We supply a large maker of radio-control planes, cars and small robots, which reopens our price every year.
We need a standard-size analog position servo for its ready-built kits.

1. Volume is 100,000 a year. It is a cheap product, and every yearly saving counts. Bought parts should have more than one source.
2. At 6 V it gives 0.59 N m at stall (6 kg on a 10 mm arm) and turns 60 degrees in 0.14 s unloaded. It carries 0.2 N m steadily and survives occasional stalls.
3. The shaft bears the arm's pull of 59 N from any side.
4. Pulses of 0.5 to 2.5 ms, every 20 ms, command 180 degrees. A wrong signal must not drive it round into damage.
5. Free play at the output is at most 1 degree.
6. The receiver supplies 4.8 to 6 V and at most 2 A.
7. It fits a 41.5 x 20.6 mm cut-out in a tray up to 3 mm thick. It may reach 30 mm below the tray's top and 19 mm above, and be 62 mm long. It hangs in rubber bushes for 4.5 mm holes, 10 mm apart across the tray. The customer drills the tray to suit.
8. It takes standard 25-tooth, 5.9 mm horns with a 3 mm self-tapping screw.
9. The lead is at least 250 mm long, with a JR plug for 0.64 mm pins at 2.54 mm pitch. A 20 N tug must not reach the electrical joints inside the servo.
10. Mass is at most 45 g with the lead.
11. It works in dust, damp air and vibration. It need not be waterproof.
12. A hobbyist can replace damaged drive parts with a screwdriver.

The maker has machining, sheet-metal work, plastics moulding, gear cutting and electronics assembly, with outside suppliers for castings, sintered parts, rubber, springs, finishing and catalogue parts.

---

**What 0.59 N m asks of a 20 mm wide box**

Sixty degrees in 0.14 s is 71 rpm. The cut-out leaves a case 20.1 mm wide, and 1.1 mm walls and their draft leave 17.6 mm at the narrow end inside, so a 17 mm round motor just goes in. A common brushed motor of that size turns at 14,500 rpm and stalls at 4.6 mN m and 1.4 A. The reduction must therefore be close to 200.

Four greased meshes pass about 67 % of the torque and the drive transistors leave 96 %: 4.6 mN m x 0.96 x 200 x 0.67 = 0.59 N m. The unloaded speed is 14,500 / 200 = 72.5 rpm, or 0.138 s for 60 degrees. Neither rating has a reserve, and the speed leaves out the gears' drag: 0.07 mN m at the motor already brings it past 0.14 s.

**Standing motor, folded gears**

A lying motor with a worm would need fewer gears, but a worm slides. At about 35 % efficiency the same motor and ratio give 0.31 N m. The motor stands upright and drives spur gears above it.

Four meshes in a row would put the output 9 + 9.6 + 9.6 + 11.3 = 39.5 mm from the motor. With the motor's radius and the last wheel's, that needs over 56 mm in a 41.5 mm bay. So the train folds back and forth between two pins, and the output lies 20.3 mm from the motor.

Three equal stages would each need 5.85 to 1. The last wheel would have 53 teeth, and in the 17.1 mm available that means module 0.31 in place of 0.7. To keep the same root stress, its face would have to grow from 4.8 to about 10.8 mm, out of 12.25 mm for the whole train.

**Teeth that survive a blocked linkage**

| Mesh | Teeth | Module | Working face |
|---|---|---|---|
| Motor to first | 9:51 | 0.3 | 1.2 mm |
| First to second | 8:34 | 0.45 | 2.0 mm |
| Second to third | 8:26 | 0.55 | 2.9 mm |
| Third to output | 9:23 | 0.7 | 4.8 mm |

Modules and faces grow with the load. The last mesh carries 0.59 N m / 8.1 mm = 73 N. I estimate 70 MPa at its roots. Damp glass-filled nylon bears about 105 MPa and acetal 65 MPa, so the second, third and output gears are PA6-GF30. The fast first gear sees about 40 MPa and can be acetal, which slides well. Metal gears would cost more and add mass. The motor pinion is brass, because only 0.36 mm is left between its bore and its tooth roots.

**Two pins, one of them above the motor**

The second gear's pin stands almost over the motor shaft. A small tower bridges the motor pinion and carries this pin. Its front is open, so that the first wheel reaches the pinion. The pin sits 0.6 mm beyond the motor's axis. Directly above it, the pin's 3.2 mm boss would block the first gear on its way down; as placed, the wheel passes the tower by 0.12 mm.

Both pins are hardened 1.5 mm dowels, pressed into the middle case and steadied by the top cover. The last mesh pushes the centre pin with 78 N on a 10 mm span, which gives about 570 MPa in bending. A 1 mm pin would see 1,900 MPa.

**Holding the shaft against the arm**

The arm pulls 4.25 mm above the middle of the upper bearing, and the bearings are 9.5 mm apart. With the tooth force added in the worst direction, the upper bearing sees 59 x 13.75 / 9.5 + 18.5 = 104 N and the lower up to 86 N. A plain nylon bore would run at 104 / (6 x 2.5) = 7 MPa in dust, and its wear would add play. I take two catalogue ball bearings, 6 x 10 x 2.5 and 5 x 8 x 2.5 mm.

The lower bearing sits inside the output gear on a hollow post. The upper sits in the top cover, which also carries the mounting tabs, so most of the arm's pull reaches the tray through one piece.

**Measuring the output itself**

A potentiometer beside the output, driven by its own gears, would add their backlash to the reading. Mine lies under the gear deck on the output axis, and its 3 mm shaft rises through the hollow post. An acetal coupling grips both the shaft's flats and two keys in the output gear, without play. It also lets the gear lift off for service.

A lug on the output gear meets posts in the top cover at 100 degrees each way, 10 beyond the commanded travel. The potentiometer's 220 degrees cover this.

The control chip is a small microcontroller that reads the potentiometer, so it can tell a stall. When the shaft has stood still for 1 s under more drive than 0.2 N m needs, the chip pulses the motor at 20 kHz and lowers the drive to 0.2 / 0.59 = 34 % at 6 V. At 4.8 V the servo stalls at 0.47 N m and 0.2 takes 42 %, so the chip measures its supply against its 2.5 V reference and sets the drive to suit. Full drive returns once the shaft has reached its place or is called the other way. Before it reverses a running motor, the chip shorts the terminals for 40 ms.

**Case, moulds and lead**

At this volume, moulds pay for themselves. The case is three PA6-GF30 mouldings with walls of about 1 mm, drafted so that they leave the mould straight. Windows in the deck above the sensor's clips let the mould form their barbs without slides. Lips at both seams hinder dust. Four 2 x 30 mm screws pass through the two lower pieces and form their threads in the top cover.

The first three gears are filled through three pin gates each. A weld line can fall in a tooth of the second or third gear, where the nylon bears less than 105 MPa; how much less, or a better place for the gates, has to be worked out before the mould is cut. The output gear is filled from its axis, so that no weld line lies in a tooth, and a drill removes the sprue.

The gear bores are moulded small and reamed to 1.52 mm, ±0.01 mm. At room temperature the tightest leaves 0.002 mm on the pins, which measure 1.508 mm at most. The acetal gear loses that about 14 °C colder, so its bore must be made wider. Bores left as moulded, 1.55 ±0.032 mm, would save the reaming but add 0.6 degrees of free play.

The board lies under the motor and sensor and is soldered straight to their terminals. Three wires enter through a TPU grommet moulded on the lead. Its inner flange hooks behind the end wall, so a tug stays out of the solder as long as the grommet's bond to the lead holds. No wire crosses a moving joint.

**Building and opening it**

Pins, motor, motor screws and potentiometer go into the middle case, then the board with its lead. The motor fits both ways round, so its plus tag is marked red. The first and second gears follow, then the output gear with its coupling and lower bearing, the third gear, the upper bearing and the top cover. With the case turned over, a trimmer centres the shaft before the bottom cover closes. For a gear change, four screws come out and the top cover lifts off. Bearings are hand push fits.

**Check against the brief**

1. Price: not costed. Bearings, pins and screws are catalogue sizes; second sources for the motor, potentiometer and control chip are still to be confirmed.
2. Torque and speed: 0.59 N m and 0.138 s by calculation, without reserve; to be tested. With drag the speed is likely missed, so a motor with some reserve has to be found within the 2 A. Stalls and heating at 0.2 N m are to be tested too.
3. Arm pull: 104 and 86 N at the bearings, to be tested against the suppliers' static ratings.
4. Travel: the stops leave 200 degrees, enough for the 180. How exactly the pulses command them, and striking a stop at full speed, are to be tested. The rotor brings about 0.08 J to the stop; what that puts on lug and teeth must be calculated first. A wrong signal that holds the gear against a stop would overheat the motor if its 8.4 W lasted. The chip allows them for 1 s, and 8.4 J warm the 4.5 g rotor by about 5 °C. After that 8.4 x 0.34² = 1 W remains, the same as when holding 0.2 N m: to be tested with point 2. But a signal that swings from stop to stop brings full drive back each time, so the chip must also limit repeated stalls, which it doesn't yet.
5. Free play: missed in some servos. Backlash gives 0.5 degrees, and each 0.01 mm of play on the pins adds about 0.12. The widest bore leaves 0.03 mm, which makes 0.9 degrees with the axes as drawn and the pins tight; bores left as moulded would make 1.5. But the widest pin holes leave 0.02 mm in the middle case and 0.03 in the top cover, which adds about 0.3. Axes that lie 0.06 mm too far apart add up to 0.5, and loose bearing seats add more. Axes as much too close take up to 0.05 mm from the last two meshes, which have 0.04 of backlash, and the reamed bores hardly give way, so some trains can bind. How closely the moulds can hold axes, pin holes and seats, and how much backlash that saves, has to be worked out.
6. Supply: met at stall, with 1.4 A. A plain reversal at full speed would briefly draw nearly twice that, which is over 2 A. Shorted, the motor loses speed with a time constant of about 24 ms, so after 40 ms a fifth is left and the reversal draws 1.4 x 1.2 = 1.7 A: met by calculation, to be tested. A resistor to sense and cap the current would take torque, which has no reserve.
7. Fit: the case is 40.8 x 20.1 mm. With its tabs on the tray it reaches 26.4 mm below the tray's top and 16.6 above, which leaves 2.4 mm for the bushes' flanges to lift it, and it is 55 mm long: met. So are the 4.5 mm holes, 10 mm apart across. It must swing in lead first, which I estimate needs 41.4 of the 41.5 mm; to be worked out with the case's moulding tolerance, and to be tested.
8. Horns: met, with the standard spline of 25 teeth and 5.9 mm and a 2.5 mm pilot for the screw.
9. Lead: over 280 mm from grommet to plug, met. The tug puts 20 N / 60 mm² = 0.33 MPa on the grommet's bond; to be tested.
10. Mass: 40 g estimated, met.
11. Dust, damp and vibration: to be tested. The shaft has no seal and the upper bearing is open. A shielded one is 3 mm wide and needs a deeper seat; that or a seal must be drawn before release.
12. Service: met. The plastic gears change one by one. The motor is soldered to the board and would need an iron, and the pinion is pressed on its shaft, so we sell the middle case as a spare with pins, motor, pinion, sensor, board and lead fitted and trimmed. Four screws free it and the gears move over, but it may cost nearly as much as a new servo.

Three weak spots remain. Only the control chip's program limits the current; should it fail, a long stall puts 8.4 W into a closed plastic case. A thermal fuse on the motor must back it up; the model has none yet. The tab holes are 50.5 mm apart lengthwise, so a tray drilled for another servo may not match. The control chip's pin functions must be confirmed before boards are ordered.

To the buyer: the model below still has wide tolerances for the gear axes, pin holes and bearing seats. They must be narrowed before we release the servo. The spare middle case goes on sale with it.

design.py (build123d, millimetres) builds the pieces and their assembly, and ends with product, the parts list, where each made piece names the folder of its shop programs. Its other words: bodies: what moves as one, the first standing still; joins: how the copies of a body hold; joints: a tree, each at 0 in the pose drawn; stops: copies that meet at the end of a range; couples: gears, screws, belts and cables; cables: drawn only; order: each copy with the way it comes from, and how far; show: about six seconds of the product at work; in_place: wound, tied or threaded where it sits; yearly: how many are made in a year; spec: the ratings, loads, sizes and flows of such a product; drives: what moves each axis; tools: tool points with their payload; tolerances: datums, sizes and fits that matter, by piece. Part 1 of 2:

FILE: design.py
"""Standard analog RC servo, 6 kg cm: three-piece case, four-stage plastic gear train, two ball bearings."""

import math
from collections import namedtuple

from build123d import *


# Case. It is widest at the lower seam and narrows by its draft.
LENGTH, WIDTH, HEIGHT, CORNER = 40.8, 20.1, 38, 1.2
DRAFT, FREE_DRAFT = 0.5, 1.5
EDGE, FINE_EDGE, BOTTOM_EDGE, SEAM_BREAK = 0.3, 0.15, 0.6, 0.1
WALL, COVER_WALL, INSIDE_R = 1.1, 1, 0.4
LIP, UPPER_LIP, LOWER_LIP, LIP_GAP, LEAD_IN, FINE_LEAD_IN = 0.7, 0.7, 0.5, 7.6, 0.3, 0.2

# Fits: play on each side, end float, play of a pilot across its diameter, and how far a bead or springy wall presses in
PLAY, END_FLOAT, PILOT_PLAY, GRIP = 0.1, 0.15, 0.04, 0.04

# Tolerances of the fits, plus or minus: the gears' reamed bores; moulded holes for the gear pins, shafts in the bearings, seats round them; and the zone in which a gear's axis lies
BORE_BAND, PIN_BAND, SHAFT_BAND, SEAT_BAND, AXIS_ZONE = 0.01, 0.032, 0.04, 0.046, 0.115

# Levels above the floor, on which the four screw heads stand
BASE, LOWER_SEAM, UPPER_SEAM, SHOULDER = 1, 4.4, 26.4, 35.1
BULGE_TOP, FLAT_TOP, BOSS_TOP, SPLINE_TOP = 36.8, 37.4, 38.5, 43
CASE_TOP = BASE + HEIGHT
CEILING = FLAT_TOP - COVER_WALL

# Top of the case
FLAT_END, FLAT_WIDTH, ROUND_D, BLEND_R, BULGE_X, BULGE_D = -14.2, 18, 19.4, 5, -10.1, 12.8
BOSS_D, CAP_D, SHAFT_HOLE = 13.6, 11.2, 6.3
LABEL_END, LABEL_RIM, LABEL_RIM_HEIGHT, LABEL_DEPTH = -1.8, 1, 0.25, 0.15
DIMPLE_X, DIMPLE_D, DIMPLE_DEPTH = 0.4, 1, 0.15

# The case goes lead first into the standard servo bay (cut-out 41.5 x 20.6, up to 3 thick), which is drilled from the tabs; their holes take rubber bushes
TAB_SPAN, TAB_WIDTH, TAB_THICKNESS, TAB_CORNER = 55, 18.4, 2.5, 1
MOUNT_PITCH, MOUNT_HOLE, MOUNT_SLOT = (50.5, 10), 4.5, 2.6
TAB_RIB_WIDTH, TAB_RIB_HEIGHT, TAB_RIB_END = 1.1, 1.5, 27

# Case screws, thread-forming
SCREW_PITCH, HEAD_D, HEAD_HEIGHT, SPOT_FACE, SPOT_SLOPE = (36.4, 15.7), 3.5, 1.3, 3.7, 45
SCREW_D, SCREW_LENGTH, SCREW_THREAD, SCREW_LEAD = 2, 30, 8, 0.63
SCREW_HOLE, PILOT, PILOT_DEPTH, COLUMN_R = 2.2, 1.7, 6.5, 2

# Gear train, 200 to 1, run in silicone grease, with 0.9 degrees of free play at the output when the axes lie as drawn and pins and bearings sit tight. The pinion's shift and both addenda are in modules.
# At stall the roots see 70 MPa in the glass-filled nylon, which bears 105 when damp, and 40 in the acetal, which bears 65
Mesh = namedtuple("Mesh", "module pinion wheel centres shift addenda backlash")
Teeth = namedtuple("Teeth", "module count shift tip root thinning")
MOTOR_MESH = Mesh(0.3, 9, 51, centres=9, shift=0.4, addenda=(0.9, 1), backlash=0.06)
FIRST_MESH = Mesh(0.45, 8, 34, centres=9.6, shift=0.35, addenda=(0.9, 0.9), backlash=0.07)
SECOND_MESH = Mesh(0.55, 8, 26, centres=9.6, shift=0.4, addenda=(0.9, 0.9), backlash=0.04)
OUTPUT_MESH = Mesh(0.7, 9, 23, centres=11.3, shift=0.1, addenda=(1.05, 0.7), backlash=0.04)
PRESSURE_ANGLE = 20
TIP_CLEARANCE, ROOT_ROUND = 0.3, 0.55  # in modules; the second is the height at which a root's round meets the flanks
ALPHA = math.radians(PRESSURE_ANGLE)


def involute(angle):
    return math.tan(angle) - angle


def ratio(mesh):
    return mesh.wheel / mesh.pinion


def teeth_of(mesh):
    """Pinion and wheel. The wheel takes the rest of the shift that the centres ask for, and each root clears the other's tips."""
    module, counts = mesh.module, (mesh.pinion, mesh.wheel)
    working = math.acos(module * sum(counts) * math.cos(ALPHA) / (2 * mesh.centres))
    shifts = mesh.shift, sum(counts) * (involute(working) - involute(ALPHA)) / (2 * math.tan(ALPHA)) - mesh.shift
    tips = [module * (count / 2 + shift + addendum) for count, shift, addendum in zip(counts, shifts, mesh.addenda)]
    return [Teeth(module, counts[k], shifts[k], tips[k], mesh.centres - tips[1 - k] - module * TIP_CLEARANCE, mesh.backlash / 2) for k in (0, 1)]


MOTOR_PINION, FIRST_WHEEL = teeth_of(MOTOR_MESH)
FIRST_PINION, SECOND_WHEEL = teeth_of(FIRST_MESH)
SECOND_PINION, THIRD_WHEEL = teeth_of(SECOND_MESH)
THIRD_PINION, OUTPUT_WHEEL = teeth_of(OUTPUT_MESH)

OUTPUT_X = 10.3
CENTRE_X = OUTPUT_X - OUTPUT_MESH.centres
MOTOR_X = CENTRE_X - MOTOR_MESH.centres
OUTER_X = CENTRE_X - FIRST_MESH.centres  # beyond the motor's axis, so that the first gear passes the tower on its way down

# Gear deck; each pin is pressed into it down to a stop, and is a push fit in a blind socket of the top cover
DECK_UNDER, DECK_TOP, PIN_STOP_HEIGHT = 22, 23, 1.5
PIN_D, PIN_HOLE, GEAR_BORE, PIN_BOSS_D, CENTRE_SOCKET_D, SOCKET_RIB_HEIGHT = 1.5, 1.49, 1.52, 3.2, 5, 0.7
CENTRE_PIN_LENGTH, OUTER_PIN_LENGTH, OUTER_PIN_FOOT = 14, 10, 26.7
TOWER_D, TOWER_FRONT, TOWER_ROOF, TOWER_TOP = 6.8, 1.05, 25.1, 25.9

# Wheels, from the deck up: face widths, the gap between one and the next, and the room round their tips
FIRST_FACE, SECOND_FACE, OUTPUT_FACE, THIRD_FACE, WHEEL_GAP, WHEEL_ROOM = 1.2, 2, 4.8, 2.9, 0.35, 0.3
FIRST_LEVEL = DECK_TOP + WHEEL_ROOM
SECOND_LEVEL = FIRST_LEVEL + FIRST_FACE + WHEEL_GAP
OUTPUT_LEVEL = SECOND_LEVEL + SECOND_FACE + WHEEL_GAP  # the first and third pinions meet here, end to end
OUTPUT_TOP = OUTPUT_LEVEL + OUTPUT_FACE
THIRD_TOP = OUTPUT_TOP + WHEEL_GAP + THIRD_FACE  # and the end of the second pinion

# Idlers: recesses over the pin bosses with the levels of their thrust faces, the second gear's crown and hub, and the rings of their gates
FIRST_RECESS, FIRST_SEAT = 3.6, 23.7
SECOND_RECESS, SECOND_SEAT, TOWER_RECESS, CROWN_D, CROWN_HEIGHT, SECOND_HUB = 3.6, 29.2, 8, 10, 0.5, 6
THIRD_RECESS, THIRD_SEAT, DISH_DRAFT = 7.4, 33.6, 10
FIRST_GATES, SECOND_GATES, THIRD_GATES, GATES, GATE_D, GATE_DIMPLE, GATE_DIMPLE_DEPTH = 6.6, 11.2, 10.6, 3, 0.7, 1.7, 0.3

# Ball bearings, push fits between shoulders: bore, outside, width, level of the underside
UPPER_BEARING, UPPER_BEARING_LEVEL = (6, 10, 2.5), THIRD_TOP + WHEEL_GAP
LOWER_BEARING, LOWER_BEARING_LEVEL = (5, 8, 2.5), 26.1
RING_SHARE, RING_EDGE, POST_D, RELIEF_D, RELIEF_DEPTH = 0.28, 0.1, 5.6, 8, 0.1
BRACE_ANGLES, BRACE_LENGTH, BRACE_HEIGHT = (-125, -45, 45, 125), 10.5, 2.5

# Output gear; its shaft ends in the 25-tooth, 5.9 mm spline of standard servo horns
SPLINE_TEETH, SPLINE_D, SPLINE_ROOT, SPLINE_LENGTH, SPLINE_LANDS = 25, 5.9, 5.4, 3.8, (0.24, 0.16)  # lands at tip and root, in pitches
HORN_PILOT, HORN_PILOT_DEPTH = 2.5, 8  # for a 3 mm thread-forming horn screw
OUTPUT_WEB, OUTPUT_HUB, COLLAR_D, SHAFT_CORING, SPRUE_DRILL, DRILL_POINT = 1.4, 10.2, 6.7, 1.6, 2.5, 118
TRAVEL, OVERTRAVEL = 90, 10  # the pulse commands the first each way; the stops lie the second further
LUG_WIDTH, LUG_REACH, LUG_HEIGHT, STOP_WIDTH, STOP_REACH, STOP_HEIGHT = 3, 7, 2.9, 2.4, 5.3, 3.8
COUPLING_D, COUPLING_THICKNESS, COUPLING_SLOT, KEY_WIDTH, KEY_DEPTH = 7, 1.6, 4.6, 1.2, 1.5
GATE_FLAT, GATE_FLAT_ANGLE = 3, 50  # the coupling's: from its axis, and round from its slot
KEY_GRIP = GRIP / 2  # on each side; a key wedges the coupling's slot open, so it presses in less than the potentiometer's flats
STOP_ANGLE = TRAVEL + OVERTRAVEL
COUPLING_LEVEL = OUTPUT_TOP - OUTPUT_WEB - COUPLING_THICKNESS

# Motor and its pinion; its boss centres in the deck, and two screws draw its face against it
MOTOR_D, MOTOR_LENGTH, MOTOR_EDGE, MOTOR_SHAFT_D = 17, 17, 0.6, 1.5
MOTOR_BOSS_D, FRONT_BOSS, REAR_BOSS, FRONT_WALL, END_CAP = 5, 0.8, 1.5, 1.6, 2
MAGNET_BORE, ARMATURE_D, ARMATURE_LENGTH, COMMUTATOR_D, JOURNAL_PLAY, ROTOR_PLAY = 12, 11.4, 9, 3.2, 0.04, 0.05
MOTOR_TAG_PITCH, MOTOR_TAG, MOTOR_TAG_HOLE = 11, (1.2, 0.3, 2), 1.5
PINION_LEVEL, PINION_FACE, PINION_BORE, PINION_LEAD_IN = 23, 1.8, 1.45, 0.1
MOTOR_SCREW_D, MOTOR_SCREW_LENGTH, MOTOR_SCREW_LEAD, MOTOR_SCREW_HEAD = 1.6, 3, 0.35, (3.2, 1.3)
MOTOR_SCREW_PITCH, MOTOR_SCREW_HOLE, MOTOR_THREAD_DEPTH = 11, 1.8, 2.8
MOTOR_SCREW_YS = [side * MOTOR_SCREW_PITCH / 2 for side in (-1, 1)]
MOTOR_REAR = DECK_UNDER - MOTOR_LENGTH

# Potentiometer, its ribs and its clips
POT_SIZE, POT_HEIGHT, POT_CORNER, POT_COLLAR, POT_COLLAR_HEIGHT = 11, 6.5, 1, 4.6, 0.8
POT_SHAFT_D, POT_FLATS, POT_FLATS_LENGTH, POST_BORE, WIPER_D, WIPER_ROOM, WIPER_DEPTH, WIPER_HEIGHT = 3, 1.5, 2.5, 3.2, 9, 0.25, 2, 3
LEG_Y, LEG_PITCH, LEG_SQUARE, LEG_LENGTH = -4.5, 2.5, 0.5, 12.5
POT_RIB_LENGTH, POT_RIB_HEIGHT, BEAD_R, BEAD_PITCH = 7, 3, 0.4, 5.6
CLIP_WIDTH, CLIP_THICKNESS, BARB, BARB_HEIGHT, BARB_LAND, BARB_PLAY, WINDOW = 4, 0.85, 0.35, 1.2, 0.2, 0.15, (4.4, 1.1)
POT_LEVEL = DECK_UNDER - POT_HEIGHT
BARB_LEVEL = POT_LEVEL - BARB_PLAY

# Board, parts downward. It is laid on the ribs and then soldered to the motor's tags and the potentiometer's legs, so no length adds up against it
BOARD_ENDS, BOARD_WIDTH, BOARD_THICKNESS, BOARD_MOTOR_HOLE, BOARD_NOTCH_R, MOTOR_GAP = (-18.3, 14.8), 16, 0.8, 5.3, 2.3, 0.2
BOARD_TOP = MOTOR_REAR - MOTOR_GAP
RIB, RIB_XS, CRADLE_Y, LEDGE_X, LEDGE_Y = 0.9, (MOTOR_X + 6, 12), 5.6, 17.3, 7.3
LEAD_HOLE_X, LEAD_HOLE, SENSOR_HOLE = 2.7, 0.9, 1
PLUG_PITCH = 2.54
MOTOR_HOLES = [(MOTOR_X, side * MOTOR_TAG_PITCH / 2) for side in (-1, 1)]
LEAD_HOLES = [(LEAD_HOLE_X, k * PLUG_PITCH) for k in (-1, 0, 1)]
SENSOR_HOLES = [(OUTPUT_X + k * LEG_PITCH, LEG_Y) for k in (-1, 0, 1)]

# Grommet, centred on the lower seam and low enough for the case to swing into its bay. Its inner flange hooks behind both case pieces
NECK_WIDTH, NECK_HEIGHT, FLANGE, FLANGE_THICKNESS, FLANGE_CORNER = 6, 2.8, 0.6, 0.9, 0.8
HOOK, HOOK_THICKNESS = 1.5, 1.5
NOSE_LENGTH, NOSE_HEIGHT, NOSE_CORNER, NOSE_TAPER = 3.5, 3.4, 1.2, 7
FLOOR = BASE + COVER_WALL

# Lead, folded and tied; JR plug for 0.64 mm square pins at 2.54 pitch
WIRE_D = 1.2
PLUG_LENGTH, PLUG_WIDTH, PLUG_THICKNESS, PLUG_BEVEL = 14, 7.9, 2.6, 0.6
PLUG_AT, PLUG_YAW, PLUG_DIP, PLUG_ROLL = (26.9, -18), 23, 8, 38
TIE_AT, TIE_YAW, TIE_R, TIE_WIDTH, TIE_THICKNESS, TIE_PITCH, TIE_TURNS, TIE_END = (6, -23.4), 22, 3.1, 1.4, 0.5, 1.55, 2.75, 2.8
CONTACT_SIZE, CONTACT_START, CRIMP_END, CONTACT_END, PIN_SQUARE, PIN_ENTRY = 1.6, 2, 5, 13, 0.64, 1
LATCH_X, LATCH_LENGTH, LATCH_WIDTH, LATCH_HEIGHT = 7.5, 2, 1, 0.35
LEAD_BEND, LEAD_RISE = 3.8, 62  # radius and steepest slope of the lead's arch over the board

UPRIGHT = (Align.CENTER, Align.CENTER, Align.MIN)
HANGING = (Align.CENTER, Align.CENTER, Align.MAX)
ONWARD = (Align.MIN, Align.CENTER)


def lean(height, angle=DRAFT):
    """How far a drafted wall leans over this height."""
    return height * math.tan(math.radians(angle))


def polar(radius, angle):
    return radius * math.cos(math.radians(angle)), radius * math.sin(math.radians(angle))


def level(height, origin):
    """The plane at a level of the product, for a piece whose origin lies at another."""
    return Plane.XY.offset(height - origin)


def up(x, z, y=0):
    return Plane((x, y, z))


def down(x, z, y=0):
    return Plane((x, y, z), x_dir=(1, 0, 0), z_dir=(0, 0, -1))


def rounds(builder, z, radius):
    """The round edges of about this radius at this height."""
    edges = builder.edges().filter_by(GeomType.CIRCLE).filter_by_position(Axis.Z, z - 0.01, z + 0.01)
    return [edge for edge in edges if abs(edge.radius - radius) < 0.1]


def case_section(plane, inset=0.0):
    """The outline of the case, so far inside its widest."""
    with BuildSketch(plane) as section:
        RectangleRounded(LENGTH - 2 * inset, WIDTH - 2 * inset, max(CORNER - inset, INSIDE_R))
    return section.sketch


def corner_blocks(plane, radius):
    """Four blocks that fill the corners from outside, each rounded about its screw."""
    size = WIDTH / 2
    with BuildSketch(plane) as blocks:
        with GridLocations(SCREW_PITCH[0] - 2 * radius + size, SCREW_PITCH[1] - 2 * radius + size, 2, 2):
            RectangleRounded(size, size, radius)
    return blocks.sketch


def room(plane, inset, depth):
    """The drafted hollow between the walls and the four screw columns, open at the plane."""
    with BuildPart() as hollow:
        with BuildSketch(plane):
            Rectangle(LENGTH - 2 * inset, WIDTH - 2 * inset)
        extrude(amount=depth, taper=DRAFT)
        fillet(hollow.faces().sort_by(Axis(plane.origin, plane.z_dir))[-1].edges(), INSIDE_R)
        extrude(corner_blocks(plane, COLUMN_R), amount=depth, taper=-DRAFT, mode=Mode.SUBTRACT)
    return hollow.part


def seam_lip(plane, inset, height):
    """The lip that stands inside the next piece's wall, between its screw columns."""
    with BuildPart() as lip:
        extrude(case_section(plane, inset + PLAY), amount=height)
        chamfer(lip.edges().group_by(Axis.Z)[-1], FINE_LEAD_IN)
        extrude(case_section(plane, inset + PLAY + LIP), amount=height, mode=Mode.SUBTRACT)
        extrude(corner_blocks(plane, COLUMN_R + FINE_LEAD_IN), amount=height, mode=Mode.SUBTRACT)
    return lip.part


def wall_ribs(plane, reaches):
    """Ribs on both side walls, each pair in to its own y, and one on the end wall by the motor."""
    with BuildSketch(plane) as ribs:
        for x, inner in zip(RIB_XS, reaches):
            length = WIDTH / 2 - LIP - inner
            with Locations((x, 0)), GridLocations(0, 2 * inner + length, 1, 2):
                Rectangle(RIB, length)
        with Locations((LIP - LENGTH / 2, 0)):
            Rectangle(LENGTH / 2 - LIP - LEDGE_X, RIB, align=ONWARD)
    return ribs.sketch


def socket(plane, diameter, depth, lead_in=LEAD_IN, draft=0.0):
    """A round seat that runs along the plane's normal, with a lead-in at its mouth."""
    r = diameter / 2
    with BuildPart() as seat:
        with BuildSketch(Plane(plane.origin, x_dir=plane.x_dir, z_dir=-plane.y_dir)):
            Polygon((0, 0), (r + lead_in, 0), (r, lead_in), (r - lean(depth - lead_in, draft), depth), (0, depth), align=None)
        revolve(axis=Axis(plane.origin, plane.z_dir))
    return seat.part


def toothed(plane, gear, gap_first=False):
    """An involute spur gear's outline with full round roots, and a tooth or a gap on its x axis."""
    module, teeth, shift, tip, root, thinning = gear
    base, start = module * teeth / 2 * math.cos(ALPHA), root + module * ROOT_ROUND
    radii = [start + (tip - start) * (k / 5) ** 1.5 for k in range(6)]

    def half_tooth(radius):
        on_pitch = (math.pi / 2 + 2 * shift * math.tan(ALPHA) - thinning / module) / teeth
        return math.degrees(on_pitch + involute(ALPHA) - involute(math.acos(min(base / radius, 1))))

    step, low, high = 360 / teeth, half_tooth(start), half_tooth(tip)
    with BuildSketch(plane) as outline:
        with BuildLine():
            for k in range(teeth):
                middle = step * (k + 0.5 * gap_first)
                for side in (-1, 1):
                    Spline([polar(r, middle + side * half_tooth(r)) for r in radii])
                ThreePointArc(polar(tip, middle - high), polar(tip, middle), polar(tip, middle + high))
                ThreePointArc(polar(start, middle + low), polar(root, middle + step / 2), polar(start, middle + step - low))
        make_face()
    return outline.sketch


def gate_dimples(ring):
    """Dimples in a wheel's face; the stub of a torn gate stands in each, no higher than that face."""
    with BuildPart() as dimples:
        with PolarLocations(ring / 2, GATES):
            Cone(GATE_DIMPLE / 2, GATE_DIMPLE / 2 - lean(GATE_DIMPLE_DEPTH, DISH_DRAFT), GATE_DIMPLE_DEPTH, align=UPRIGHT)
            Cylinder(GATE_D / 2, GATE_DIMPLE_DEPTH, align=UPRIGHT, mode=Mode.SUBTRACT)
    return dimples.part


SCREW_PLACES = [(i * SCREW_PITCH[0] / 2, j * SCREW_PITCH[1] / 2) for i in (-1, 1) for j in (-1, 1)]
UPPER_INSET = lean(UPPER_SEAM - LOWER_SEAM)


def make_top_cover():
    """Origin: the middle of the upper seam."""
    z = UPPER_SEAM
    seam, sunk = level(z, z), SHOULDER - COVER_WALL / 2
    rim_top, seat_mouth = FLAT_TOP + LABEL_RIM_HEIGHT, UPPER_BEARING_LEVEL + END_FLOAT
    seat_top = seat_mouth + UPPER_BEARING[2]
    with BuildPart() as cover:
        extrude(case_section(seam, UPPER_INSET), amount=SHOULDER - z, taper=DRAFT)
        fillet(cover.edges().group_by(Axis.Z)[-1], EDGE)

        # Raised flat that blends into the round about the shaft; its far end is a label field with a low rim
        with BuildPart() as flat:
            with BuildSketch(level(sunk, z)) as plan:
                with Locations((FLAT_END, 0)):
                    Rectangle(OUTPUT_X - FLAT_END, FLAT_WIDTH, align=ONWARD)
                with Locations((OUTPUT_X, 0)):
                    Circle(ROUND_D / 2)
                fillet(plan.vertices().group_by(Axis.X)[1], BLEND_R)
                fillet(plan.vertices().group_by(Axis.X)[0], EDGE)
            extrude(amount=rim_top - sunk, taper=FREE_DRAFT)
            with BuildSketch(level(FLAT_TOP, z)):
                with Locations((LABEL_END, 0)):
                    Rectangle(LENGTH, WIDTH, align=ONWARD)
            extrude(amount=LABEL_RIM_HEIGHT, mode=Mode.SUBTRACT)
            with BuildSketch(level(rim_top, z)):
                with Locations((FLAT_END + LABEL_RIM, 0)):
                    Rectangle(LABEL_END - FLAT_END, FLAT_WIDTH - 2 * LABEL_RIM, align=ONWARD)
            extrude(amount=-LABEL_DEPTH, mode=Mode.SUBTRACT)
            with Locations((DIMPLE_X, 0, FLAT_TOP - z)):
                Cone(DIMPLE_D / 2 - DIMPLE_DEPTH, DIMPLE_D / 2, DIMPLE_DEPTH, align=HANGING, mode=Mode.SUBTRACT)

        # Bulge over the second gear, and the two steps of the shaft's boss
        for x, diameter, foot, top in ((BULGE_X, BULGE_D, sunk, BULGE_TOP), (OUTPUT_X, BOSS_D, FLAT_TOP, BOSS_TOP), (OUTPUT_X, CAP_D, BOSS_TOP, CASE_TOP)):
            with BuildPart() as step:
                with Locations((x, 0, foot - z)):
                    Cone(diameter / 2, diameter / 2 - lean(top - foot, FREE_DRAFT), top - foot, align=UPRIGHT)
                fillet(step.edges().group_by(Axis.Z)[-1], FINE_EDGE)

        # Tabs with their ribs and slotted holes
        with BuildPart() as tabs:
            with BuildSketch(seam):
                RectangleRounded(TAB_SPAN, TAB_WIDTH, TAB_CORNER)
            extrude(amount=TAB_THICKNESS, taper=FREE_DRAFT)
            fillet(tabs.edges().group_by(Axis.Z)[-1], FINE_EDGE)
            root, ridge = (LENGTH - COVER_WALL) / 2, TAB_THICKNESS + TAB_RIB_HEIGHT
            with BuildSketch(Plane.XZ):
                Polygon((-TAB_RIB_END, TAB_THICKNESS), (TAB_RIB_END, TAB_THICKNESS), (root, ridge), (-root, ridge), align=None)
            extrude(amount=TAB_RIB_WIDTH / 2, both=True)
            with BuildSketch(seam):
                with GridLocations(*MOUNT_PITCH, 2, 2):
                    Circle(MOUNT_HOLE / 2)
                with GridLocations(MOUNT_PITCH[0] + MOUNT_HOLE, MOUNT_PITCH[1], 2, 2):
                    Rectangle(MOUNT_HOLE, MOUNT_SLOT)
            extrude(amount=TAB_THICKNESS, mode=Mode.SUBTRACT)

        # Gear chamber
        add(room(seam, UPPER_INSET + COVER_WALL, SHOULDER - COVER_WALL - z), mode=Mode.SUBTRACT)
        with BuildPart(mode=Mode.SUBTRACT) as vault:
            foot = SHOULDER - 2 * COVER_WALL
            with BuildSketch(level(foot, z)):
                with Locations((FLAT_END + COVER_WALL, 0)):
                    Rectangle(OUTPUT_X - FLAT_END - COVER_WALL, FLAT_WIDTH - 2 * COVER_WALL, align=ONWARD)
                with Locations((OUTPUT_X, 0)):
                    Circle(ROUND_D / 2 - COVER_WALL - lean(CEILING - sunk, FREE_DRAFT))
            extrude(amount=CEILING - foot)
            fillet(vault.edges().group_by(Axis.Z)[-1], INSIDE_R)
            with Locations((BULGE_X, 0, foot - z)):
                Cylinder(BULGE_D / 2 - COVER_WALL, BULGE_TOP - COVER_WALL - foot, align=UPRIGHT)

        # Seat of the upper bearing, relieved over the inner ring
        with Locations((OUTPUT_X, 0, CEILING - z)):
            Cylinder(UPPER_BEARING[1] / 2 + COVER_WALL, CEILING - seat_mouth, align=HANGING)
        add(socket(up(OUTPUT_X, seat_mouth - z), UPPER_BEARING[1], UPPER_BEARING[2]), mode=Mode.SUBTRACT)
        with Locations((OUTPUT_X, 0, seat_top - z)):
            Cylinder(RELIEF_D / 2, RELIEF_DEPTH, align=UPRIGHT, mode=Mode.SUBTRACT)
            Cylinder(SHAFT_HOLE / 2, CASE_TOP - seat_top, align=UPRIGHT, mode=Mode.SUBTRACT)

        # Pin sockets, the centre one with a rib along its load; stop posts and screw pilots
        with Locations((CENTRE_X, 0, CEILING - z)):
            Box(RIB, FLAT_WIDTH - COVER_WALL, SOCKET_RIB_HEIGHT, align=HANGING)
        for x, diameter, gear, tip in ((CENTRE_X, CENTRE_SOCKET_D, THIRD_SEAT, DECK_UNDER + CENTRE_PIN_LENGTH), (OUTER_X, PIN_BOSS_D, THIRD_TOP, OUTER_PIN_FOOT + OUTER_PIN_LENGTH)):
            mouth = gear + END_FLOAT
            with Locations((x, 0, CEILING - z)):
                Cylinder(diameter / 2, CEILING - mouth, align=HANGING)
            add(socket(up(x, mouth - z), PIN_D, tip + PLAY - mouth, FINE_LEAD_IN), mode=Mode.SUBTRACT)
        with BuildSketch(level(CEILING, z)):
            with Locations(Pos(OUTPUT_X, 0) * Rot(Z=STOP_ANGLE) * Pos(STOP_REACH, (LUG_WIDTH + STOP_WIDTH) / 2)):
                Rectangle(STOP_REACH, STOP_WIDTH, align=ONWARD)
            mirror(about=Plane.XZ)
            Rectangle(LENGTH, FLAT_WIDTH - 2 * PLAY, mode=Mode.INTERSECT)
        extrude(amount=-STOP_HEIGHT, dir=(0, 0, 1))
        for x, y in SCREW_PLACES:
            add(socket(up(x, 0, y), PILOT, PILOT_DEPTH, FINE_LEAD_IN, DRAFT), mode=Mode.SUBTRACT)
    return cover.part


def clip_face(height):
    """Distance from the output axis to the inner face of a potentiometer clip, at this level."""
    return POT_SIZE / 2 + PLAY + lean(height - BARB_LEVEL)


def clip_windows():
    """The two openings in the deck above the barbs, down to their faces."""
    with BuildPart() as windows:
        with BuildSketch(level(BARB_LEVEL, LOWER_SEAM)):
            with Locations((OUTPUT_X, 0)), GridLocations(0, 2 * clip_face(BARB_LEVEL) - WINDOW[1], 1, 2):
                Rectangle(*WINDOW)
        extrude(amount=DECK_TOP - BARB_LEVEL, taper=-DRAFT)
    return windows.part


def lead_notch(plane):
    """Half of the grommet's notch in the end wall, from the lower seam along the plane's normal."""
    with BuildPart() as notch:
        with BuildSketch(plane):
            with Locations((LENGTH / 2, 0)):
                Rectangle(4 * WALL, NECK_WIDTH)
        extrude(amount=NECK_HEIGHT / 2, taper=DRAFT)
    return notch.part


def tower_section(plane):
    """A round about the motor's axis, with a flat front toward the first gear."""
    with BuildSketch(plane) as section:
        with Locations((MOTOR_X, 0)):
            Circle(TOWER_D / 2)
            with Locations((TOWER_FRONT, 0)):
                Rectangle(TOWER_D, TOWER_D, align=ONWARD, mode=Mode.SUBTRACT)
    return section.sketch


def make_middle_case():
    """Origin: the middle of the lower seam."""
    z = LOWER_SEAM
    seam = level(z, z)
    with BuildPart() as case:
        extrude(case_section(seam), amount=UPPER_SEAM - z, taper=DRAFT)
        chamfer([*case.edges().group_by(Axis.Z)[0], *case.edges().group_by(Axis.Z)[-1]], SEAM_BREAK)

        # Motor room below, sunk gear deck and lip above
        add(room(seam, WALL, DECK_UNDER - z), mode=Mode.SUBTRACT)
        add(lead_notch(seam), mode=Mode.SUBTRACT)
        add(room(down(0, UPPER_SEAM - z), UPPER_INSET + COVER_WALL + PLAY + LIP, UPPER_SEAM - DECK_TOP), mode=Mode.SUBTRACT)
        add(seam_lip(level(UPPER_SEAM, z), UPPER_INSET + COVER_WALL, UPPER_LIP))

        # Lip and wall make way for the second and output wheels
        with BuildSketch(level(UPPER_SEAM, z)):
            Rectangle(LENGTH, LIP_GAP)
            with Locations((OUTER_X, 0), (OUTPUT_X, 0)):
                Rectangle(LIP_GAP, WIDTH)
        extrude(amount=UPPER_LIP, mode=Mode.SUBTRACT)
        add(socket(down(OUTER_X, UPPER_SEAM - z), 2 * (SECOND_WHEEL.tip + WHEEL_ROOM), UPPER_SEAM - SECOND_LEVEL + WHEEL_GAP, SEAM_BREAK, DRAFT), mode=Mode.SUBTRACT)

        # Ribs that guide the motor in and seat the board, and holes for the motor's screws
        with BuildPart():
            extrude(wall_ribs(level(BOARD_TOP, z), (CRADLE_Y, LEDGE_Y)), amount=DECK_UNDER - BOARD_TOP, taper=-DRAFT)
            add(socket(up(MOTOR_X, BOARD_TOP - z), MOTOR_D + 2 * (lean(MOTOR_LENGTH) + PLAY), DECK_UNDER - BOARD_TOP, draft=DRAFT), mode=Mode.SUBTRACT)
        for y in MOTOR_SCREW_YS:
            add(socket(down(MOTOR_X, DECK_TOP - z, y), MOTOR_SCREW_HOLE, DECK_TOP - DECK_UNDER, SEAM_BREAK), mode=Mode.SUBTRACT)

        # Tower of the outer pin: it bridges the motor pinion and is open toward the first gear
        extrude(tower_section(level(DECK_TOP, z)), amount=TOWER_TOP - DECK_TOP)
        add(socket(up(MOTOR_X, DECK_UNDER - z), MOTOR_BOSS_D + PILOT_PLAY, TOWER_ROOF - DECK_UNDER, FINE_LEAD_IN), mode=Mode.SUBTRACT)

        # Bosses of the two gear pins; the centre pin passes through the deck and stops on a cross rib beside the motor
        with Locations((CENTRE_X + RIB / 2 - PLAY, 0, DECK_UNDER - z)):
            Box(RIB, WIDTH - WALL, PIN_STOP_HEIGHT, align=HANGING)
        for x, foot, top, pin_foot in ((CENTRE_X, DECK_TOP, FIRST_SEAT, DECK_UNDER), (OUTER_X, TOWER_TOP, SECOND_SEAT, OUTER_PIN_FOOT)):
            with BuildSketch(level(foot, z)):
                with Locations((x, 0)):
                    Circle(PIN_BOSS_D / 2)
            extrude(amount=top - foot, taper=DRAFT)
            add(socket(down(x, top - z), PIN_HOLE, top - pin_foot, FINE_EDGE), mode=Mode.SUBTRACT)

        # Hollow post of the lower bearing, braced to the walls, with the potentiometer's pilot under it
        seat, post_top = LOWER_BEARING[0] / 2, LOWER_BEARING_LEVEL + LOWER_BEARING[2]
        with BuildSketch(Plane.XZ.shift_origin((OUTPUT_X, 0, -z))):
            Polygon((0, DECK_TOP), (POST_D / 2 + lean(LOWER_BEARING_LEVEL - DECK_TOP), DECK_TOP), (POST_D / 2, LOWER_BEARING_LEVEL), (seat, LOWER_BEARING_LEVEL),
                    (seat, post_top - LEAD_IN), (seat - LEAD_IN, post_top), (0, post_top), align=None)
        revolve(axis=Axis((OUTPUT_X, 0, 0), (0, 0, 1)))
        fillet(rounds(case, DECK_TOP - z, POST_D / 2), EDGE)
        with BuildSketch(level(DECK_TOP, z)):
            with Locations([Pos(OUTPUT_X, 0) * Rot(Z=angle) for angle in BRACE_ANGLES]):
                Rectangle(BRACE_LENGTH, RIB, align=ONWARD)
        extrude(amount=BRACE_HEIGHT)
        add(socket(up(OUTPUT_X, DECK_UNDER - z), POT_COLLAR + PILOT_PLAY, POT_COLLAR_HEIGHT + END_FLOAT), mode=Mode.SUBTRACT)
        add(socket(up(OUTPUT_X, DECK_UNDER - z), POST_BORE + 2 * lean(post_top - DECK_UNDER), post_top - DECK_UNDER, draft=DRAFT), mode=Mode.SUBTRACT)

        # Two ribs with crush beads keep the potentiometer from turning, two clips hold it up
        with BuildSketch(Plane.XZ.shift_origin((OUTPUT_X, 0, DECK_UNDER - z))):
            face = POT_SIZE / 2 + PLAY
            Polygon((face, 0), (face, LEAD_IN - POT_RIB_HEIGHT), (face + LEAD_IN, -POT_RIB_HEIGHT), (face + RIB, -POT_RIB_HEIGHT), (face + RIB, 0), align=None)
            mirror(about=Plane.YZ)
        extrude(amount=POT_RIB_LENGTH / 2, both=True)
        with BuildPart() as beads:
            with Locations((OUTPUT_X, 0, DECK_UNDER - z)), GridLocations(POT_SIZE + 2 * (BEAD_R - GRIP), BEAD_PITCH, 2, 2):
                Cylinder(BEAD_R, POT_RIB_HEIGHT - 2 * LEAD_IN, align=HANGING)
            chamfer(beads.edges().group_by(Axis.Z)[0], FINE_LEAD_IN)
        with BuildPart():
            foot, face, barb = BARB_LEVEL - BARB_HEIGHT, clip_face(BARB_LEVEL), POT_SIZE / 2 - BARB
            with BuildSketch(level(foot, z)):
                with Locations((OUTPUT_X, 0)):
                    Rectangle(CLIP_WIDTH, 2 * (face + CLIP_THICKNESS))
            extrude(amount=DECK_UNDER - foot, taper=-DRAFT)
            with BuildSketch(Plane.YZ.shift_origin((0, 0, -z))):
                side = [(face + LEAD_IN, foot), (barb, BARB_LEVEL - BARB_LAND), (barb, BARB_LEVEL), (face, BARB_LEVEL), (clip_face(DECK_UNDER), DECK_UNDER)]
                Polygon(*side, *[(-y, h) for y, h in reversed(side)], align=None)
            extrude(amount=LENGTH / 2, mode=Mode.SUBTRACT)
        add(clip_windows(), mode=Mode.SUBTRACT)

        # Screw holes, cored from both ends
        half = (UPPER_SEAM - z) / 2
        for x, y in SCREW_PLACES:
            for mouth in (up(x, 0, y), down(x, UPPER_SEAM - z, y)):
                add(socket(mouth, SCREW_HOLE + lean(half), half, SEAM_BREAK, DRAFT), mode=Mode.SUBTRACT)
    return case.part


def make_bottom_cover():
    """Origin: the middle of the lower seam."""
    z = LOWER_SEAM
    with BuildPart() as cover:
        extrude(case_section(down(0, 0)), amount=z - BASE, taper=FREE_DRAFT)
        fillet(cover.edges().group_by(Axis.Z)[0], BOTTOM_EDGE)

        # Tray, lip and the ledges under the board
        add(room(down(0, 0), WALL + PLAY + LIP, z - FLOOR), mode=Mode.SUBTRACT)
        add(seam_lip(level(z, z), WALL, LOWER_LIP))
        extrude(wall_ribs(level(FLOOR, z), (LEDGE_Y, LEDGE_Y)), amount=BOARD_TOP - BOARD_THICKNESS - PLAY - FLOOR)

        # Lower half of the grommet's notch, and the pocket for its inner flange
        add(lead_notch(down(0, 0)), mode=Mode.SUBTRACT)
        with BuildSketch(level(FLOOR, z)):
            with Locations((LENGTH / 2 - WALL - HOOK_THICKNESS, 0)):
                Rectangle(HOOK_THICKNESS, NECK_WIDTH + 2 * (HOOK + PLAY), align=ONWARD)
        extrude(amount=z + LOWER_LIP - FLOOR, taper=-DRAFT, mode=Mode.SUBTRACT)

        # The screw heads stand proud of shallow, dished spot faces
        with BuildSketch(down(0, HEAD_HEIGHT - z)):
            with Locations(SCREW_PLACES):
                Circle(SPOT_FACE / 2)
        extrude(amount=HEAD_HEIGHT - BASE, taper=-SPOT_SLOPE, mode=Mode.SUBTRACT)
        for x, y in SCREW_PLACES:
            add(socket(up(x, HEAD_HEIGHT - z, y), SCREW_HOLE, z - HEAD_HEIGHT, SEAM_BREAK), mode=Mode.SUBTRACT)
    return cover.part


# The first gear drops straight down the centre pin, past the tower, into mesh with the motor pinion
def make_first_gear():
    """Origin: the wheel's underside."""
    z = FIRST_LEVEL
    with BuildPart() as gear:
        extrude(toothed(Plane.XY, FIRST_WHEEL), amount=FIRST_FACE)
        extrude(toothed(Plane.XY.offset(FIRST_FACE), FIRST_PINION), amount=OUTPUT_LEVEL - z - FIRST_FACE)
        add(socket(up(0, 0), FIRST_RECESS, FIRST_SEAT - z, FINE_LEAD_IN), mode=Mode.SUBTRACT)
        add(socket(up(0, FIRST_SEAT - z), GEAR_BORE, OUTPUT_LEVEL - FIRST_SEAT, LEAD_IN), mode=Mode.SUBTRACT)
        add(gate_dimples(FIRST_GATES), mode=Mode.SUBTRACT)
    return gear.part


# The second gear is cupped over the tower and its boss, so its wheel runs close above the first
def make_second_gear():
    """Origin: the wheel's underside."""
    z = SECOND_LEVEL
    crown, cup = SECOND_FACE + CROWN_HEIGHT, TOWER_TOP + WHEEL_ROOM - z
    with BuildPart() as gear:
        extrude(toothed(Plane.XY, SECOND_WHEEL, gap_first=True), amount=SECOND_FACE)
        Cylinder(CROWN_D / 2, crown, align=UPRIGHT)
        with BuildSketch(Plane.XY.offset(crown)):
            Circle(SECOND_HUB / 2)
        extrude(amount=OUTPUT_TOP - z - crown, taper=DRAFT)
        fillet(rounds(gear, SECOND_FACE, CROWN_D / 2) + rounds(gear, crown, SECOND_HUB / 2), INSIDE_R)
        extrude(toothed(level(OUTPUT_TOP, z), SECOND_PINION), amount=THIRD_TOP - OUTPUT_TOP)
        add(socket(up(0, 0), TOWER_RECESS, cup, FINE_LEAD_IN), mode=Mode.SUBTRACT)
        fillet(rounds(gear, cup, TOWER_RECESS / 2), EDGE)
        add(socket(up(0, cup), SECOND_RECESS, SECOND_SEAT - z - cup, draft=DRAFT), mode=Mode.SUBTRACT)
        add(socket(up(0, SECOND_SEAT - z), GEAR_BORE, THIRD_TOP - SECOND_SEAT, LEAD_IN), mode=Mode.SUBTRACT)
        add(gate_dimples(SECOND_GATES), mode=Mode.SUBTRACT)
    return gear.part


# The third gear is fitted pinion down, on top of the first; its dish takes the cover's long pin socket
def make_third_gear():
    """Origin: the wheel's dished face."""
    length, dish = THIRD_TOP - OUTPUT_LEVEL, THIRD_TOP - THIRD_SEAT
    with BuildPart() as gear:
        extrude(toothed(Plane.XY, THIRD_WHEEL, gap_first=True), amount=THIRD_FACE)
        extrude(toothed(Plane.XY.offset(THIRD_FACE), THIRD_PINION), amount=length - THIRD_FACE)
        add(socket(up(0, 0), THIRD_RECESS, dish, draft=DISH_DRAFT), mode=Mode.SUBTRACT)
        fillet(rounds(gear, dish, THIRD_RECESS / 2 - lean(dish - LEAD_IN, DISH_DRAFT)), INSIDE_R)
        add(socket(down(0, length), GEAR_BORE, length, LEAD_IN), mode=Mode.SUBTRACT)
        add(gate_dimples(THIRD_GATES), mode=Mode.SUBTRACT)
    return gear.part


def coupling_section(plane, play=0.0, grip=0.0):
    """The round of the sensor coupling, with its two key notches."""
    with BuildSketch(plane) as section:
        Circle(COUPLING_D / 2 - play)
        with GridLocations(0, COUPLING_D, 1, 2):
            Rectangle(KEY_WIDTH - 2 * grip, 2 * (KEY_DEPTH + play), mode=Mode.SUBTRACT)
    return section.sketch


def make_output_gear():
    """Origin: the underside of its hub. The stop lug points along x."""
    z = LOWER_BEARING_LEVEL
    seat, spline_foot = UPPER_BEARING[0] / 2, SPLINE_TOP - SPLINE_LENGTH
    with BuildPart() as gear:
        # Wheel, hub, shaft and lug
        extrude(toothed(level(OUTPUT_LEVEL, z), OUTPUT_WHEEL), amount=OUTPUT_FACE)
        Cylinder(OUTPUT_HUB / 2, OUTPUT_LEVEL - z, align=UPRIGHT)
        with BuildSketch(Plane.XZ.shift_origin((0, 0, -z))):
            Polygon((0, OUTPUT_TOP), (COLLAR_D / 2, OUTPUT_TOP), (COLLAR_D / 2, UPPER_BEARING_LEVEL), (seat, UPPER_BEARING_LEVEL),
                    (seat, UPPER_BEARING_LEVEL + UPPER_BEARING[2]), (SPLINE_D / 2, spline_foot), (0, spline_foot), align=None)
        revolve(axis=Axis.Z)
        fillet(rounds(gear, OUTPUT_TOP - z, COLLAR_D / 2), INSIDE_R)
        with BuildSketch(level(OUTPUT_TOP, z)):
            Rectangle(LUG_REACH, LUG_WIDTH, align=ONWARD)
        extrude(amount=LUG_HEIGHT)

        # Spline, with a lead-in for the horn
        with BuildPart():
            step, tip, root = 360 / SPLINE_TEETH, SPLINE_LANDS[0] / 2, (1 - SPLINE_LANDS[1]) / 2
            tooth = ((SPLINE_ROOT / 2, -root), (SPLINE_D / 2, -tip), (SPLINE_D / 2, tip), (SPLINE_ROOT / 2, root))
            with BuildSketch(level(spline_foot, z)):
                Polygon(*[polar(r, step * (k + part)) for k in range(SPLINE_TEETH) for r, part in tooth], align=None)
            extrude(amount=SPLINE_LENGTH)
            with BuildSketch(Plane.XZ.shift_origin((0, 0, SPLINE_TOP - z))):
                Polygon((SPLINE_D / 2 - LEAD_IN, 0), (SPLINE_D / 2 + LEAD_IN, -2 * LEAD_IN), (SPLINE_D / 2 + LEAD_IN, 0), align=None)
            revolve(axis=Axis.Z, mode=Mode.SUBTRACT)
        add(socket(down(0, SPLINE_TOP - z), HORN_PILOT, HORN_PILOT_DEPTH, draft=DRAFT), mode=Mode.SUBTRACT)

        # Bearing seat, keyed pocket of the coupling, and room for the potentiometer's shaft
        add(socket(up(0, 0), LOWER_BEARING[1], LOWER_BEARING[2]), mode=Mode.SUBTRACT)
        with Locations((0, 0, LOWER_BEARING[2])):
            Cone(COUPLING_D / 2 + FINE_EDGE, COUPLING_D / 2, COUPLING_LEVEL - z - LOWER_BEARING[2], align=UPRIGHT, mode=Mode.SUBTRACT)
        extrude(coupling_section(level(COUPLING_LEVEL, z)), amount=COUPLING_THICKNESS, mode=Mode.SUBTRACT)
        add(socket(up(0, OUTPUT_TOP - OUTPUT_WEB - z), POST_BORE, SHAFT_CORING, FINE_LEAD_IN), mode=Mode.SUBTRACT)

        # The gear is filled from its axis, so that no weld line lies in a tooth; a drill takes the sprue off here
        with Locations((0, 0, OUTPUT_TOP - OUTPUT_WEB + SHAFT_CORING - z)):
            Cone(SPRUE_DRILL / 2, 0, lean(SPRUE_DRILL / 2, 90 - DRILL_POINT / 2), align=UPRIGHT, mode=Mode.SUBTRACT)
    return gear.part


# The coupling grips two keys of the output gear, and the springy walls of its slot the flats of the potentiometer's shaft
def make_sensor_coupling():
    """Origin: the underside. The flat that keeps the gate's stub off the pocket's wall faces x."""
    keyed = Plane.XY.rotated((0, 0, -GATE_FLAT_ANGLE))
    with BuildPart() as coupling:
        extrude(coupling_section(keyed, PLAY, KEY_GRIP), amount=COUPLING_THICKNESS)
        with BuildSketch(keyed):
            Rectangle(COUPLING_SLOT, POT_FLATS - 2 * GRIP)
        extrude(amount=COUPLING_THICKNESS, mode=Mode.SUBTRACT)
        with BuildSketch():
            with Locations((GATE_FLAT, 0)):
                Rectangle(COUPLING_D, COUPLING_D, align=ONWARD)
        extrude(amount=COUPLING_THICKNESS, mode=Mode.SUBTRACT)
        chamfer(coupling.faces().sort_by(Axis.Z)[0].inner_wires()[0].edges(), FINE_LEAD_IN)
    return coupling.part


# The pinion is pressed on the knurled end of the motor's shaft
def make_motor_pinion():
    with BuildPart() as pinion:
        extrude(toothed(Plane.XY, MOTOR_PINION), amount=PINION_FACE)
        add(socket(up(0, 0), PINION_BORE, PINION_FACE, PINION_LEAD_IN), mode=Mode.SUBTRACT)
    return pinion.part


def ribbon_section(plane):
    """The outline of the flat three-wire lead."""
    with BuildSketch(plane) as ribbon:
        SlotOverall(3 * WIRE_D, WIRE_D)
    return ribbon.sketch


# The grommet is moulded on the lead and bonds to its PVC, so a pull goes into the case and not the solder
def make_grommet():
    """Origin: on the lead's axis, in the outer face of the end wall."""
    above, below = NECK_HEIGHT / 2 + HOOK, LOWER_SEAM - FLOOR - PLAY
    with BuildPart() as grommet:
        with BuildSketch(Plane.YZ):
            Rectangle(NECK_WIDTH, NECK_HEIGHT)
        extrude(amount=-WALL)
        with BuildSketch(Plane.YZ):
            RectangleRounded(NECK_WIDTH + 2 * FLANGE, NECK_HEIGHT + 2 * FLANGE, FLANGE_CORNER)
        extrude(amount=FLANGE_THICKNESS)
        with BuildSketch(Plane.YZ.offset(-WALL)):
            with Locations((0, (above - below) / 2)):
                RectangleRounded(NECK_WIDTH + 2 * HOOK, above + below, FLANGE_CORNER)
        extrude(amount=-HOOK_THICKNESS)
        with BuildSketch(Plane.YZ.offset(FLANGE_THICKNESS)):
            RectangleRounded(NECK_WIDTH, NOSE_HEIGHT, NOSE_CORNER)
        extrude(amount=NOSE_LENGTH, taper=NOSE_TAPER)
        extrude(ribbon_section(Plane.YZ), amount=2 * NOSE_LENGTH, both=True, mode=Mode.SUBTRACT)
    return grommet.part


# The board is fitted parts down, so its y is the product's -y; it ends short of the grommet, where the lead rises over it
def make_control_board():
    with BuildPart() as board:
        with BuildSketch():
            with Locations((BOARD_ENDS[0], 0)):
                Rectangle(BOARD_ENDS[1] - BOARD_ENDS[0], BOARD_WIDTH, align=ONWARD)
            add(corner_blocks(Plane.XY, BOARD_NOTCH_R), mode=Mode.SUBTRACT)
            for places, diameter in (([(MOTOR_X, 0)], BOARD_MOTOR_HOLE), (MOTOR_HOLES, MOTOR_TAG_HOLE), (LEAD_HOLES, LEAD_HOLE), (SENSOR_HOLES, SENSOR_HOLE)):
                with Locations([(x, -y) for x, y in places]):
                    Circle(diameter / 2, mode=Mode.SUBTRACT)
        extrude(amount=BOARD_THICKNESS)
    return board.part


# Can with two tapped holes, magnet, end cap and two solder tags
def make_motor():
    """Origin: the front face."""
    with BuildPart() as motor:
        Cylinder(MOTOR_D / 2, MOTOR_LENGTH, align=HANGING)
        fillet(motor.edges().group_by(Axis.Z)[-1], MOTOR_EDGE)
        Cylinder(MOTOR_BOSS_D / 2, FRONT_BOSS, align=UPRIGHT)
        with Locations((0, 0, -MOTOR_LENGTH)):
            Cylinder(MOTOR_BOSS_D / 2, REAR_BOSS, align=HANGING)
            with GridLocations(0, MOTOR_TAG_PITCH, 1, 2):
                Box(*MOTOR_TAG, align=HANGING)
            Cylinder((MOTOR_SHAFT_D + JOURNAL_PLAY) / 2, MOTOR_LENGTH + FRONT_BOSS, align=UPRIGHT, mode=Mode.SUBTRACT)
        with Locations((0, 0, -FRONT_WALL)):
            Cylinder(MAGNET_BORE / 2, MOTOR_LENGTH - FRONT_WALL - END_CAP, align=HANGING, mode=Mode.SUBTRACT)
        with Locations([(0, y) for y in MOTOR_SCREW_YS]):
            Hole(MOTOR_SCREW_D / 2, MOTOR_THREAD_DEPTH)
    return motor.part


# Shaft, commutator and armature
def make_motor_rotor():
    """Origin: the motor's front face."""
    with BuildPart() as rotor:
        with Locations((0, 0, 3 * ROTOR_PLAY - MOTOR_LENGTH)):
            Cylinder(MOTOR_SHAFT_D / 2, PINION_LEVEL + PINION_FACE - MOTOR_REAR - 3 * ROTOR_PLAY, align=UPRIGHT)
        chamfer(rotor.edges().group_by(Axis.Z)[-1], FINE_EDGE)
        with Locations((0, 0, -FRONT_WALL - ROTOR_PLAY)):
            Cylinder(COMMUTATOR_D / 2, MOTOR_LENGTH - FRONT_WALL - END_CAP - 2 * ROTOR_PLAY, align=HANGING)
        with Locations((0, 0, -FRONT_WALL - REAR_BOSS)):
            Cylinder(ARMATURE_D / 2, ARMATURE_LENGTH, align=HANGING)
    return rotor.part


# Square body with a pilot collar and three legs that reach through the board
def make_potentiometer():
    """Origin: the face that lies against the deck."""
    with BuildPart() as pot:
        with BuildSketch():
            RectangleRounded(POT_SIZE, POT_SIZE, POT_CORNER)
        extrude(amount=-POT_HEIGHT)
        Cylinder(POT_COLLAR / 2, POT_COLLAR_HEIGHT, align=UPRIGHT)
        with Locations((0, LEG_Y, -POT_HEIGHT)), GridLocations(LEG_PITCH, 0, 3, 1):
            Box(LEG_SQUARE, LEG_SQUARE, LEG_LENGTH, align=HANGING)
        chamfer(pot.edges().group_by(Axis.Z)[0], FINE_EDGE)
        with Locations((0, 0, -WIPER_DEPTH)):
            Cylinder(WIPER_D / 2, WIPER_HEIGHT, align=HANGING, mode=Mode.SUBTRACT)
        Cylinder((POT_SHAFT_D + JOURNAL_PLAY) / 2, 2 * WIPER_DEPTH, mode=Mode.SUBTRACT)
    return pot.part


# Wiper disc and flatted shaft
def make_potentiometer_shaft():
    """Origin: as the potentiometer's."""
    flats = COUPLING_LEVEL - LEAD_IN - DECK_UNDER
    with BuildPart() as shaft:
        with Locations((0, 0, -WIPER_DEPTH - ROTOR_PLAY)):
            Cylinder(WIPER_D / 2 - WIPER_ROOM, WIPER_HEIGHT - 2 * ROTOR_PLAY, align=HANGING)
            Cylinder(POT_SHAFT_D / 2, WIPER_DEPTH + ROTOR_PLAY + flats + POT_FLATS_LENGTH, align=UPRIGHT)
        chamfer(shaft.edges().group_by(Axis.Z)[-1], LEAD_IN)
        with Locations((0, 0, flats)), GridLocations(0, POT_FLATS + POT_SHAFT_D, 1, 2):
            Box(2 * POT_SHAFT_D, POT_SHAFT_D, POT_FLATS_LENGTH, align=UPRIGHT, mode=Mode.SUBTRACT)
    return shaft.part

def inner_ring(bore, outside, width):
    with BuildPart() as ring:
        Cylinder((bore + RING_SHARE * (outside - bore)) / 2, width, align=UPRIGHT)
        Cylinder(bore / 2, width, align=UPRIGHT, mode=Mode.SUBTRACT)
        chamfer(rounds(ring, 0, bore / 2) + rounds(ring, width, bore / 2), RING_EDGE)
    return ring.part


def outer_ring(bore, outside, width):
    section = RING_SHARE * (outside - bore) / 2
    with BuildPart() as ring:
        Cylinder(outside / 2, width, align=UPRIGHT)
        chamfer(ring.edges().filter_by(GeomType.CIRCLE), RING_EDGE)
        Cylinder(outside / 2 - section, width, align=UPRIGHT, mode=Mode.SUBTRACT)
        with Locations((0, 0, width / 2)):
            Cylinder(outside / 2 - RING_EDGE, width - 2 * EDGE)
            Cylinder(bore / 2 + section + JOURNAL_PLAY / 2, width, mode=Mode.SUBTRACT)
    return ring.part


def make_upper_bearing_inner_ring():
    return inner_ring(*UPPER_BEARING)


def make_upper_bearing_outer_ring():
    return outer_ring(*UPPER_BEARING)


def make_lower_bearing_inner_ring():
    return inner_ring(*LOWER_BEARING)


def make_lower_bearing_outer_ring():
    return outer_ring(*LOWER_BEARING)


def dowel(length):
    with BuildPart() as pin:
        Cylinder(PIN_D / 2, length, align=UPRIGHT)
        chamfer(pin.edges().filter_by(GeomType.CIRCLE), FINE_EDGE)
    return pin.part


def make_centre_pin():
    return dowel(CENTRE_PIN_LENGTH)


def make_outer_pin():
    return dowel(OUTER_PIN_LENGTH)


def pan_screw(diameter, length, head, height):
    """Pan head with a cross recess. Origin: under the head."""
    with BuildPart() as screw:
        Cylinder(head / 2, height, align=UPRIGHT)
        fillet(screw.edges().group_by(Axis.Z)[-1], height / 2)
        Cylinder(diameter / 2, length, align=HANGING)
        chamfer(screw.edges().group_by(Axis.Z)[0], FINE_LEAD_IN)
        with BuildSketch(Plane.XY.offset(height)):
            Rectangle(diameter, diameter / 4)
            Rectangle(diameter / 4, diameter)
        extrude(amount=-0.6 * height, mode=Mode.SUBTRACT)
    return screw.part


def make_case_screw():
    return pan_screw(SCREW_D, SCREW_LENGTH, HEAD_D, HEAD_HEIGHT)


def make_motor_screw():
    return pan_screw(MOTOR_SCREW_D, MOTOR_SCREW_LENGTH, *MOTOR_SCREW_HEAD)


def make_plug_housing():
    """Origin: the middle of the wire end; the pins enter at the far end of x."""
    with BuildPart() as plug:
        with BuildSketch(Plane.YZ) as section:
            Rectangle(PLUG_WIDTH, PLUG_THICKNESS)
            chamfer(section.vertices().group_by(Axis.Y)[0], PLUG_BEVEL)
        extrude(amount=PLUG_LENGTH)
        for size, depth in ((CONTACT_SIZE, CONTACT_END), (PIN_ENTRY, PLUG_LENGTH)):
            with BuildSketch(Plane.YZ):
                with GridLocations(PLUG_PITCH, 0, 3, 1):
                    Rectangle(size, size)
            extrude(amount=depth, mode=Mode.SUBTRACT)

        # Windows for the contacts' latches
        with BuildSketch():
            with Locations((LATCH_X, 0)), GridLocations(0, PLUG_PITCH, 1, 3):
                Rectangle(LATCH_LENGTH + LEAD_IN, LATCH_WIDTH + LEAD_IN, align=ONWARD)
        extrude(amount=-PLUG_THICKNESS, mode=Mode.SUBTRACT)
    return plug.part


# Crimp socket with its latch
def make_plug_contact():
    """Origin: as the housing's."""
    with BuildPart() as contact:
        with BuildSketch(Plane.YZ.offset(CONTACT_START)):
            Rectangle(CONTACT_SIZE, CONTACT_SIZE)
            Circle(WIRE_D / 2, mode=Mode.SUBTRACT)
        extrude(amount=CRIMP_END - CONTACT_START)
        with BuildSketch(Plane.YZ.offset(CRIMP_END)):
            Rectangle(CONTACT_SIZE, CONTACT_SIZE)
            Rectangle(PIN_SQUARE, PIN_SQUARE, mode=Mode.SUBTRACT)
        extrude(amount=CONTACT_END - CRIMP_END)
        with BuildSketch(Plane.XZ.shift_origin((LATCH_X, 0, -CONTACT_SIZE / 2))):
            Polygon((0, 0), (0, -LATCH_HEIGHT), (LATCH_LENGTH, 0), align=None)
        extrude(amount=LATCH_WIDTH / 2, both=True)
    return contact.part


def make_lead_tie():
    """A flat twist tie wound round the folded lead, along z; its two ends stand off."""
    with BuildPart() as tie:
        with BuildLine() as coil:
            Helix(TIE_PITCH, TIE_PITCH * TIE_TURNS, TIE_R, center=(0, 0, -TIE_PITCH * TIE_TURNS / 2), lefthand=True)
        with BuildSketch(Plane.XZ.shift_origin(coil.line @ 0)):
            Rectangle(TIE_THICKNESS, TIE_WIDTH)
        sweep(is_frenet=True)
        for end in tie.faces().sort_by(SortBy.AREA)[:2]:
            extrude(end, amount=TIE_END)
    return tie.part


PLUG_TURN = Rot(Z=PLUG_YAW) * Rot(Y=PLUG_DIP) * Rot(X=PLUG_ROLL)
PLUG_CORNERS = [(PLUG_LENGTH, side - PLUG_WIDTH / 2, PLUG_BEVEL - side - PLUG_THICKNESS / 2) for side in (0, PLUG_BEVEL)]
PLUG_PLACE = Pos(*PLUG_AT, -min((PLUG_TURN * Pos(corner)).position.Z for corner in PLUG_CORNERS)) * PLUG_TURN
TIE_PLACE = Pos(*TIE_AT, TIE_R + TIE_THICKNESS / 2) * Rot(Z=TIE_YAW) * Rot(Y=90) * Rot(Z=90)
